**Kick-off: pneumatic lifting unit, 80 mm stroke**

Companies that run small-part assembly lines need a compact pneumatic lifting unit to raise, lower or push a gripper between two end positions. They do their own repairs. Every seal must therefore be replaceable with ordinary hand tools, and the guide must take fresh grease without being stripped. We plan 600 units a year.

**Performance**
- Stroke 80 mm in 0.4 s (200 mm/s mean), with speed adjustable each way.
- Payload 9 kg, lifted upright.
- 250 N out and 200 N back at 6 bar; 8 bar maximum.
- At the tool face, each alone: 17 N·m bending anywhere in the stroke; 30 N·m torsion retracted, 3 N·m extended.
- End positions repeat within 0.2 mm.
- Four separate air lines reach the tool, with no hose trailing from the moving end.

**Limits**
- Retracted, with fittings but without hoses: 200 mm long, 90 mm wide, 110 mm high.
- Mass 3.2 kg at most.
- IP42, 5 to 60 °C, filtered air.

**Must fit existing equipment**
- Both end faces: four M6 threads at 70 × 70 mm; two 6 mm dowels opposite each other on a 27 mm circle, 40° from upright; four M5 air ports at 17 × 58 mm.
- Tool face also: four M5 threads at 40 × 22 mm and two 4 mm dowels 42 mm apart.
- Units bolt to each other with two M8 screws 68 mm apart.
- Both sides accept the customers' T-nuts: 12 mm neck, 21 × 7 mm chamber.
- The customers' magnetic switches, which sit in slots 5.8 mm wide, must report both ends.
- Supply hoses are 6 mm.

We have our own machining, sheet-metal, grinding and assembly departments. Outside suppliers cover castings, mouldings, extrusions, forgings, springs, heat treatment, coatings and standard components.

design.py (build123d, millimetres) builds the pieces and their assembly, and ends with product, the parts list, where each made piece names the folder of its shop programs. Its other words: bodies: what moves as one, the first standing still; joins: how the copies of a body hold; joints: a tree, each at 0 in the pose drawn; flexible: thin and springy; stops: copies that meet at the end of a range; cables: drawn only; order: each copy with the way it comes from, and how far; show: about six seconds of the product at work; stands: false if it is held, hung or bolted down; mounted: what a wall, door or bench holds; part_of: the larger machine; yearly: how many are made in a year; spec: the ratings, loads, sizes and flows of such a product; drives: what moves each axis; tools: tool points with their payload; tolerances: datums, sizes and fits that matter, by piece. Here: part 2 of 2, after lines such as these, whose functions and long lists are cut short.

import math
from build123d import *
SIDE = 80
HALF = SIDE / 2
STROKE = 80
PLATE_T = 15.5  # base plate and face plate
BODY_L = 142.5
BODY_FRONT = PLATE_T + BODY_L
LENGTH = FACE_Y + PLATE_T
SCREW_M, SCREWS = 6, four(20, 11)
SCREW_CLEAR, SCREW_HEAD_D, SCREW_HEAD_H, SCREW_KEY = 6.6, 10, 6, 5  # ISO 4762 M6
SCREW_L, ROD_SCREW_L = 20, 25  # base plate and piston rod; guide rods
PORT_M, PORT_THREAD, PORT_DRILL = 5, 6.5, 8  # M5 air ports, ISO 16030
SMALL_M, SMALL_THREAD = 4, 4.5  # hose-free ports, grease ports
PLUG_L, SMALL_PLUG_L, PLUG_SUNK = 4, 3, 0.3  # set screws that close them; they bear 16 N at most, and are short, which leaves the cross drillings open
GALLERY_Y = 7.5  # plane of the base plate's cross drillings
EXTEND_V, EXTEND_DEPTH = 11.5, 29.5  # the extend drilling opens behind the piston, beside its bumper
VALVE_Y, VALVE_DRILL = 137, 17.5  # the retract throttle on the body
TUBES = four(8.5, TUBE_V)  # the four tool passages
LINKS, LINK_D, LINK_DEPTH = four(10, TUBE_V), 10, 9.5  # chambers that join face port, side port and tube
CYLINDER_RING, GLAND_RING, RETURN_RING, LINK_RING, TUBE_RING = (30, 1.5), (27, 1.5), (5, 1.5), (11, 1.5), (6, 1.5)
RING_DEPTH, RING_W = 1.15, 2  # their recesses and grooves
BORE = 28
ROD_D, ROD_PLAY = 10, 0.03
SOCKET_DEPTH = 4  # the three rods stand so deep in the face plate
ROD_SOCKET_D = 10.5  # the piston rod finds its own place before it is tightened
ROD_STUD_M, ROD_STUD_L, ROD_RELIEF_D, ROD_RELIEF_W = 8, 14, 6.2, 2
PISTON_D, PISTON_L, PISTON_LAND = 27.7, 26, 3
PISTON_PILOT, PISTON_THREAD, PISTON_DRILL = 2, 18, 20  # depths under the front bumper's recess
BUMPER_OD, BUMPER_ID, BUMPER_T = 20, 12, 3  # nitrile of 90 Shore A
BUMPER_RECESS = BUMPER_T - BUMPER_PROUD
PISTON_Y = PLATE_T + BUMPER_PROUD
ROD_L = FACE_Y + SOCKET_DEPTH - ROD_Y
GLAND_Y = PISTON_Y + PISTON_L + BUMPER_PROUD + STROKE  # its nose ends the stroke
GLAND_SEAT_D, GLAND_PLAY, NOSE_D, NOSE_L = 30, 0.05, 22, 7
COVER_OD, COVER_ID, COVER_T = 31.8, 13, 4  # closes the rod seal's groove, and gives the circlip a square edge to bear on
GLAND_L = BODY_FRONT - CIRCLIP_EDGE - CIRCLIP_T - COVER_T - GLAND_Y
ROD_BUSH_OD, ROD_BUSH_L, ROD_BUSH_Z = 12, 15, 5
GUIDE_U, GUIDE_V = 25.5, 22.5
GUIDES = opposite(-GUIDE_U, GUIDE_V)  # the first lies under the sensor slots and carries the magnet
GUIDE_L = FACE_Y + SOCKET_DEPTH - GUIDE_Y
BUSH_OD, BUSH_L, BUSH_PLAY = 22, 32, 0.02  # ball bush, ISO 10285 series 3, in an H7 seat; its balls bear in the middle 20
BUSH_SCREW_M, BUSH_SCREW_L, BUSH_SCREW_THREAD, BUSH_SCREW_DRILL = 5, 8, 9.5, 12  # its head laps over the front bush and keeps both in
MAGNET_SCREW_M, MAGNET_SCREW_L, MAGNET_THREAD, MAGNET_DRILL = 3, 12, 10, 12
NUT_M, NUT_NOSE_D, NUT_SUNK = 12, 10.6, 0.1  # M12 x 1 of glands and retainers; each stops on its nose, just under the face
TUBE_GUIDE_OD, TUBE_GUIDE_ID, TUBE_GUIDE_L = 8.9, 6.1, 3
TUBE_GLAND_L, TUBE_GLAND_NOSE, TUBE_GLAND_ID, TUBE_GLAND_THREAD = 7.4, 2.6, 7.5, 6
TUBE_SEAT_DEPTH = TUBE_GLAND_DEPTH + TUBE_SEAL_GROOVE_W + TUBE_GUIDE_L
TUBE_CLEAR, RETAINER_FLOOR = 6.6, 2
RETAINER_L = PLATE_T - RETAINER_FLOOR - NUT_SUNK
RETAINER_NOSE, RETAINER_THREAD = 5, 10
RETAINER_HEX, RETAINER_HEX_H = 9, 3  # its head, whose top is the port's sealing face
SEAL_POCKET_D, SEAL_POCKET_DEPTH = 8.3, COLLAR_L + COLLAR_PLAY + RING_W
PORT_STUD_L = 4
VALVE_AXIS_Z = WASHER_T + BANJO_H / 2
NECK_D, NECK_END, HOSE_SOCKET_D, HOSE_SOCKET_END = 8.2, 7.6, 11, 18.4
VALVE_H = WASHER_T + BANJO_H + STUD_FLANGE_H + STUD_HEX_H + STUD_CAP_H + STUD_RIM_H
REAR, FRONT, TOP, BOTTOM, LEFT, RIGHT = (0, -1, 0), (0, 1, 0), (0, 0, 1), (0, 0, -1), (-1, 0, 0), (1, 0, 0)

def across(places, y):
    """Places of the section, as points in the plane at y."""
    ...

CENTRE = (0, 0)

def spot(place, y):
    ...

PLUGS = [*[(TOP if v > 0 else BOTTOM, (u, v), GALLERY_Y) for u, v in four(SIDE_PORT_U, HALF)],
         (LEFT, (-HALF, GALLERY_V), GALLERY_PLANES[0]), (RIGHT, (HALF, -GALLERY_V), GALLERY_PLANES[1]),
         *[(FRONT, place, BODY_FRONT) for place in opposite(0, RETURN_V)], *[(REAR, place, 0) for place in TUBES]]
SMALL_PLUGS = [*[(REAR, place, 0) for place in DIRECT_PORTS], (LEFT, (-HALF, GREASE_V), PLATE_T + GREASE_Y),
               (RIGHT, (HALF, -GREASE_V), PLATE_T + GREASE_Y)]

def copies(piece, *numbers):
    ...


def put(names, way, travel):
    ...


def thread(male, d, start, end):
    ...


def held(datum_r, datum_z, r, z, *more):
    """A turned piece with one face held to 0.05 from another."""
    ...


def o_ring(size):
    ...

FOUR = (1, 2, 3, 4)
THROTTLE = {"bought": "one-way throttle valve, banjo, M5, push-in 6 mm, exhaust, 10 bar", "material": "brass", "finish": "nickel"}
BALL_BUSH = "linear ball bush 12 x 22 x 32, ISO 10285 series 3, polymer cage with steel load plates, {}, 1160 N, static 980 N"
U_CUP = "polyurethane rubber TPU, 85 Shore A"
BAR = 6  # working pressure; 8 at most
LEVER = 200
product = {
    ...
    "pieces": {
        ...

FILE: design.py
        "Seal cover": {"folder": "seal_cover", "material": "aluminium 6061-T6", "finish": "anodised aluminium"},
        "Bumper": {"folder": "bumper", "material": "rubber NBR", "finish": "black rubber"},
        "Guide rod": {"folder": "guide_rod", "material": "hardened shaft steel", "finish": "ground steel"},
        "Grease spacer": {"folder": "grease_spacer", "material": "aluminium 6061-T6", "finish": "aluminium"},
        "Air tube": {"folder": "air_tube", "material": "stainless steel 304", "finish": "ground steel"},
        "Tube collar": {"folder": "tube_collar", "material": "brass C360", "finish": "brass"},
        "Tube retainer": {"folder": "tube_retainer", "material": "brass C360", "finish": "brass", "threads": [thread(True, NUT_M, RETAINER_NOSE, RETAINER_L - RETAINER_HEX_H)]},
        "Tube gland": {"folder": "tube_gland", "material": "brass C360", "finish": "brass", "threads": [thread(True, NUT_M, TUBE_GLAND_NOSE, TUBE_GLAND_L)]},
        "Tube guide": {"folder": "tube_guide", "material": "acetal (POM)", "finish": "white plastic"},
        "Ball bush": {"bought": BALL_BUSH.format("sealed at one end"), "material": "bearing steel", "finish": "ground steel", "grams": 21},
        "Rear ball bush": {"bought": BALL_BUSH.format("no seals"), "material": "bearing steel", "finish": "ground steel", "grams": 20},
        "Gland circlip": {"bought": "bore circlip DIN 472 32 x 1.2, groove 33.7 x 1.3", "material": "spring steel", "finish": "blackened spring steel", "grams": 2.3, "flexible": True},
        "Rod bush": {"bought": "wrapped composite bush 10 x 12 x 15", "material": "mild steel strip with sintered bronze and PTFE lining", "finish": "tin-plated steel", "grams": 3.9},
        "Rod seal": {"bought": "pneumatic rod seal with wiper 10 x 16 x 4.5, polyurethane u-cup, 16 bar", "material": U_CUP, "finish": "blue", "grams": 0.6},
        "Piston seal": {"bought": "pneumatic piston seal 22 x 28 x 4, polyurethane u-cup, 16 bar", "material": U_CUP, "finish": "blue", "grams": 0.9},
        "Tube seal": {"bought": "pneumatic rod seal with wiper 6 x 9 x 2.8, polyurethane u-cup, 16 bar", "material": U_CUP, "finish": "blue", "grams": 0.1},
        "Guide band": {"bought": "piston guide ring 25 x 28 x 5.8, split", "material": "PTFE", "finish": "brown plastic", "grams": 1.5, "flexible": True},
        "Magnet": {"bought": "countersunk ring magnet 10 x 3.4 x 3, magnetised along, neodymium", "material": "neodymium magnet", "finish": "nickel", "grams": 1.3},
        "Cylinder O-ring": o_ring(CYLINDER_RING),
        "Gland O-ring": o_ring(GLAND_RING),
        "Retract O-ring": o_ring(RETURN_RING),
        "Passage O-ring": o_ring(LINK_RING),
        "Tube O-ring": o_ring(TUBE_RING),
        # All in thread lock: the stainless cap screws are tightened to 7 N m, the piston to 4, the tube retainers and bush screws to 3, the tube glands to 2,
        # the magnet's screw to 0.4. The set screws are set in sealant.
        "Base screw": {"bought": f"ISO4762 M{SCREW_M}x{SCREW_L}", "finish": "stainless steel"},
        "Piston rod screw": {"bought": f"ISO4762 M{SCREW_M}x{SCREW_L}", "finish": "stainless steel"},
        # Class 12.9 at 11 N m gives 9 kN, and 7.9 after bedding. A guide rod's joint then opens at 15 N m; the rated moments put at most 9.6 N m on it.
        "Rod screw": {"bought": f"ISO4762 M{SCREW_M}x{ROD_SCREW_L}", "material": "alloy steel, class 12.9", "finish": "blackened steel"},
        "Bush screw": {"bought": f"ISO7380 M{BUSH_SCREW_M}x{BUSH_SCREW_L}", "finish": "stainless steel"},
        "Magnet screw": {"bought": f"ISO10642 M{MAGNET_SCREW_M}x{MAGNET_SCREW_L}", "finish": "stainless steel"},
        "Set screw M5": {"bought": f"ISO4026 M{PORT_M}x{PLUG_L}", "finish": "zinc steel"},
        "Set screw M4": {"bought": f"ISO4026 M{SMALL_M}x{SMALL_PLUG_L}", "finish": "zinc steel"},
        "Dowel": {"bought": "hardened dowel pin 4 m6 x 12, steel, ISO 8734", "material": "hardened steel, 60 HRC", "finish": "ground steel", "grams": 1.2},
        "Throttle washer": {"bought": "port sealing washer M5, 5 x 8.5 x 1", "material": "PA6", "finish": "black plastic", "grams": 0.05},
        "Throttle banjo": {**THROTTLE, "grams": 11},
        "Throttle stud": {**THROTTLE, "grams": 5, "threads": [thread(True, PORT_M, 0, -PORT_STUD_L)]},
    },
    "bodies": {
        "housing": ["Body-1", "Base plate-1"],
        "slide": ["Face plate-1", "Piston-1", "Piston rod-1", "Piston rod screw-1", "Guide band-1", "Magnet-1", "Magnet screw-1", *copies("Piston seal", 1, 2), *copies("Bumper", 1, 2),
                  *copies("Guide rod", 1, 2), *copies("Rod screw", 1, 2), *copies("Air tube", *FOUR), *copies("Tube collar", *FOUR),
                  *copies("Tube retainer", *FOUR), *copies("Tube O-ring", *FOUR)],
    },
    # Thread lock and sealant count as part of their threads, and are not listed as joins
    "joins": [
        ["Type label-1", "Body-1", "glue"],
        ["Rod bush-1", "Gland-1", "press"],
        *[[name, "Piston-1", "glue"] for name in copies("Bumper", 1, 2)],
        *[[name, "Body-1", "press"] for name in copies("Dowel", 1, 2)],
        *[[f"Tube collar-{n}", f"Air tube-{n}", "press"] for n in FOUR],
    ],
    "joints": [{"name": "stroke", "type": "slide", "on": "housing", "moves": "slide", "at": spot(CENTRE, BODY_FRONT), "axis": FRONT, "range": [0, STROKE]}],
    # A bumper of 1900 N/mm gives 0.2 under the air alone, 0.7 when the full payload arrives at 200 mm/s, and 0.9 at 280 mm/s.
    # Cut from the thinnest sheet it stands 0.95 proud, and the face plate's gap is then 1.0 at the least.
    "stops": [{"joint": "stroke", "at": 0, "between": ["Bumper-1", "Base plate-1"]}, {"joint": "stroke", "at": STROKE, "between": ["Bumper-2", "Gland-1"]}],
    # The 28 mm bore gives 369 N out and 322 N back at 6 bar, and 325 and 278 N after the drag of the seals. Each live tool passage pushes out with 17 N.
    "drives": [{"joint": "stroke", "by": ["Body-1", "Piston-1"], "rated": 250, "peak": 325, "speed": 200, "brake": False}],
    # Lifted upright, payload and slide take under half the return force. The closing face plate can crush a finger, so the machine round it needs a guard.
    "tools": [{"on": "Face plate-1", "at": spot((0, 15), LENGTH), "payload_kg": 9}],
    # Supply: filtered air at 6 bar, 92 cm3 a double stroke, from an outside 5/2 valve by 6 mm hose to the two throttles; a stop vents it.
    # The unit has no electric part. Its hoses, and the two 24 V magnetic switches for the sensor slots, are the user's and are not fitted.
    "cables": [],
    "order": [
        {"put": ["Body-1"]},
        *[put(f"Set screw M4-{n}", SMALL_PLUGS[n - 1][0], 10) for n in (3, 4)],
        put(copies("Set screw M5", 7, 8), FRONT, 10),
        # Bore, rods, tubes, seals and ball bushes are greased as they go in.
        put(copies("Rear ball bush", 1, 2), FRONT, 75),
        put(copies("Grease spacer", 1, 2), FRONT, 45),
        put(copies("Ball bush", 1, 2), FRONT, 40),  # seal to the front
        put(copies("Bush screw", 1, 2), FRONT, 15),
        put(copies("Tube guide", *FOUR), FRONT, 20),
        put(copies("Tube seal", *FOUR), FRONT, 20),
        put(copies("Tube gland", *FOUR), FRONT, 15),
        put(copies("Dowel", 1, 2), REAR, 15),
        {"group": "piston", "steps": [{"put": ["Piston-1"]}, put("Guide band-1", REAR, 25), put("Piston seal-1", REAR, 15), put("Piston seal-2", FRONT, 15),
                                      put("Bumper-1", REAR, 10), put("Bumper-2", FRONT, 10), put("Piston rod-1", FRONT, 25)]},
        put("@piston", REAR, 155),
        {"group": "gland", "steps": [{"put": ["Gland-1"]}, put("Rod bush-1", FRONT, 30), put("Gland O-ring-1", REAR, 20)]},
        put("@gland", FRONT, 50),
        put("Rod seal-1", FRONT, 25),  # by itself, over a thin sleeve that keeps its lips off the rod's flats
        put("Seal cover-1", FRONT, 20),
        put("Gland circlip-1", FRONT, 15),
        {"group": "base", "steps": [{"put": ["Base plate-1"]}, *[put(f"Set screw M5-{n + 1}", PLUGS[n][0], 10) for n in range(6)],
                                    put(copies("Set screw M4", 1, 2), REAR, 10),
                                    put(copies("Set screw M5", 9, 10, 11, 12), REAR, 10),
                                    put(["Cylinder O-ring-1", "Retract O-ring-1", *copies("Passage O-ring", *FOUR)], FRONT, 10)]},
        put("@base", REAR, 20),
        put(copies("Base screw", *FOUR), REAR, 35),
        # A key in each guide rod's rear end holds it while its screw is tightened. For a change of seals the head comes out whole, by the piston rod's screw.
        {"group": "head", "steps": [{"put": ["Face plate-1"]}, put(copies("Guide rod", 1, 2), REAR, 10), put(copies("Rod screw", 1, 2), FRONT, 35),
                                    put("Magnet-1", REAR, 10), put("Magnet screw-1", REAR, 15)]},
        put("@head", FRONT, 160),
        put("Piston rod screw-1", FRONT, 30),  # run in retracted; it gets its last turn extended, with the rod held by its flats
        *[{"group": f"tube {n}", "steps": [{"put": [f"Air tube-{n}"]}, put(f"Tube collar-{n}", FRONT, 10)]} for n in FOUR],  # pressed to a stop in a fixture
        *[put(f"@tube {n}", FRONT, 120) for n in FOUR],  # one by one, led by the face plate
        *[{"group": f"retainer {n}", "steps": [{"put": [f"Tube retainer-{n}"]}, put(f"Tube O-ring-{n}", REAR, 10)]} for n in FOUR],
        *[put(f"@retainer {n}", FRONT, 20) for n in FOUR],
        put(copies("Throttle washer", 1, 2), TOP, 10),
        *[put([f"Throttle stud-{n}", f"Throttle banjo-{n}"], TOP, 15) for n in (1, 2)],
        put("Type label-1", TOP, 10),
    ],
    # The rods run parallel because their seats in the body and their sockets in the face plate are held to the same close places.
    # The tubes' seats lie within 0.1 of each other, which a tube takes up by tilting in its O-ring and its guide ring.
    # The lengths of body, bumper, piston, piston rod and socket keep the face plate's gap; those of the gland and its cover let the circlip go in.
    "tolerances": {
        "Body": {"general": "ISO 2768-mK", "datums": [[0, 0, HALF - 2], [BORE / 2, BODY_L / 2, 0], [GUIDE_U, BODY_L - BUSH_L, -GUIDE_V]],
                 "features": [{"at": [BORE / 2, BODY_L / 2, 0], "size": "H8", "ra": 0.4}, {"at": [0, BODY_L, HALF - 2], "place": 0.05},
                              *[{"at": at, "size": "H7", "position": 0.02} for at in across(GUIDES, BODY_L - BUSH_L)],
                              *[{"at": at, "size": "H8", "position": 0.05} for at in across(TUBES, BODY_L - TUBE_SEAT_DEPTH + TUBE_GUIDE_L)]]},
        "Face plate": {"general": "ISO 2768-mK",
                       "features": [{"at": [(SCREW_CLEAR + ROD_SOCKET_D) / 4, SOCKET_DEPTH, 0], "place": 0.05},
                                    *[{"at": at, "size": "H7", "position": 0.02} for at in across(GUIDES, SOCKET_DEPTH / 2)],
                                    *[{"at": at, "position": 0.1} for at in across(TUBES, RETAINER_FLOOR + RING_W)]]},
        "Tube retainer": {"general": "ISO 2768-fH", "features": [{"at": [SEAL_POCKET_D / 2, 0, SEAL_POCKET_DEPTH / 2], "size": "H9"}]},
        "Tube guide": {"general": "ISO 2768-fH"},
        "Bumper": {"datums": [[BUMPER_ID / 2 + 1, 0, 0]], "features": [{"at": [BUMPER_ID / 2 + 1, 0, BUMPER_T], "place": 0.3}]},
        "Piston": held(BUMPER_ID / 2 + 1, BUMPER_RECESS, (ROD_STUD_M + ROD_D) / 4, PISTON_L - BUMPER_RECESS - PISTON_PILOT),
        "Piston rod": held(ROD_STUD_M / 2, 0, ROD_STUD_M / 2, ROD_L),
        "Guide rod": held(ROD_D / 2, 0, ROD_D / 2, GUIDE_L),
        "Gland": held(BORE / 2, NOSE_L, BORE / 2, GLAND_L, {"at": [ROD_BUSH_OD / 2, 0, ROD_BUSH_Z + ROD_BUSH_L / 2], "size": "H7"}),
        "Seal cover": held(BORE / 2, 0, BORE / 2, COVER_T),
    },
    "show": [{"move": {"stroke": to}, "seconds": seconds} for to, seconds in ((STROKE, 1.2), (STROKE, 0.7), (0, 1.2), (0, 0.5), (STROKE, 0.4), (STROKE, 0.8), (0, 0.4), (0, 0.6))],
    "spec": {
        "grams": 2800,
        "size": [SIDE, LENGTH, SIDE + VALVE_H],
        "ip": 42,
        "celsius": [5, 60],
        "work": [{"drive": "stroke", "by": "fluid", "out": "stroke", "travel": STROKE, "newtons": 250, "rated": 369}],
        "loads": [{"on": "Face plate-1", "newtons": 250, "way": REAR}, {"in": "Body-1", "bar": 8},
                  {"on": "Face plate-1", "newtons": 17000 / LEVER, "way": BOTTOM, "at": spot(CENTRE, LENGTH + LEVER)},
                  {"on": "Face plate-1", "newtons": 30000 / LEVER, "way": BOTTOM, "at": spot((LEVER, 0), LENGTH)}],
        "mates": [["Base plate-1", "holes 70"], ["Face plate-1", "holes 70"]],  # the four corner threads
        "flows": [
            {"of": "air", "bar": BAR, "in": (NECK_END + 2, GALLERY_Y, SIDE + VALVE_AXIS_Z), "out": spot((0, EXTEND_V), PISTON_Y - 0.5), "bore": 1.5},
            {"of": "air", "bar": BAR, "in": (NECK_END + 2, PLATE_T + VALVE_Y + 1.5, SIDE + VALVE_AXIS_Z), "out": spot((0, EXTEND_V), GLAND_Y - STROKE / 2), "bore": 1.5},
            # A tool passage is fed once the user takes out one of its two set screws; its flow starts just behind them
            *[{"of": "air", "bar": 8, "in": spot(link, GALLERY_Y + 2), "out": spot(tube, LENGTH - 1), "bore": 3} for link, tube in zip(LINKS, TUBES)],
        ],
    },
}
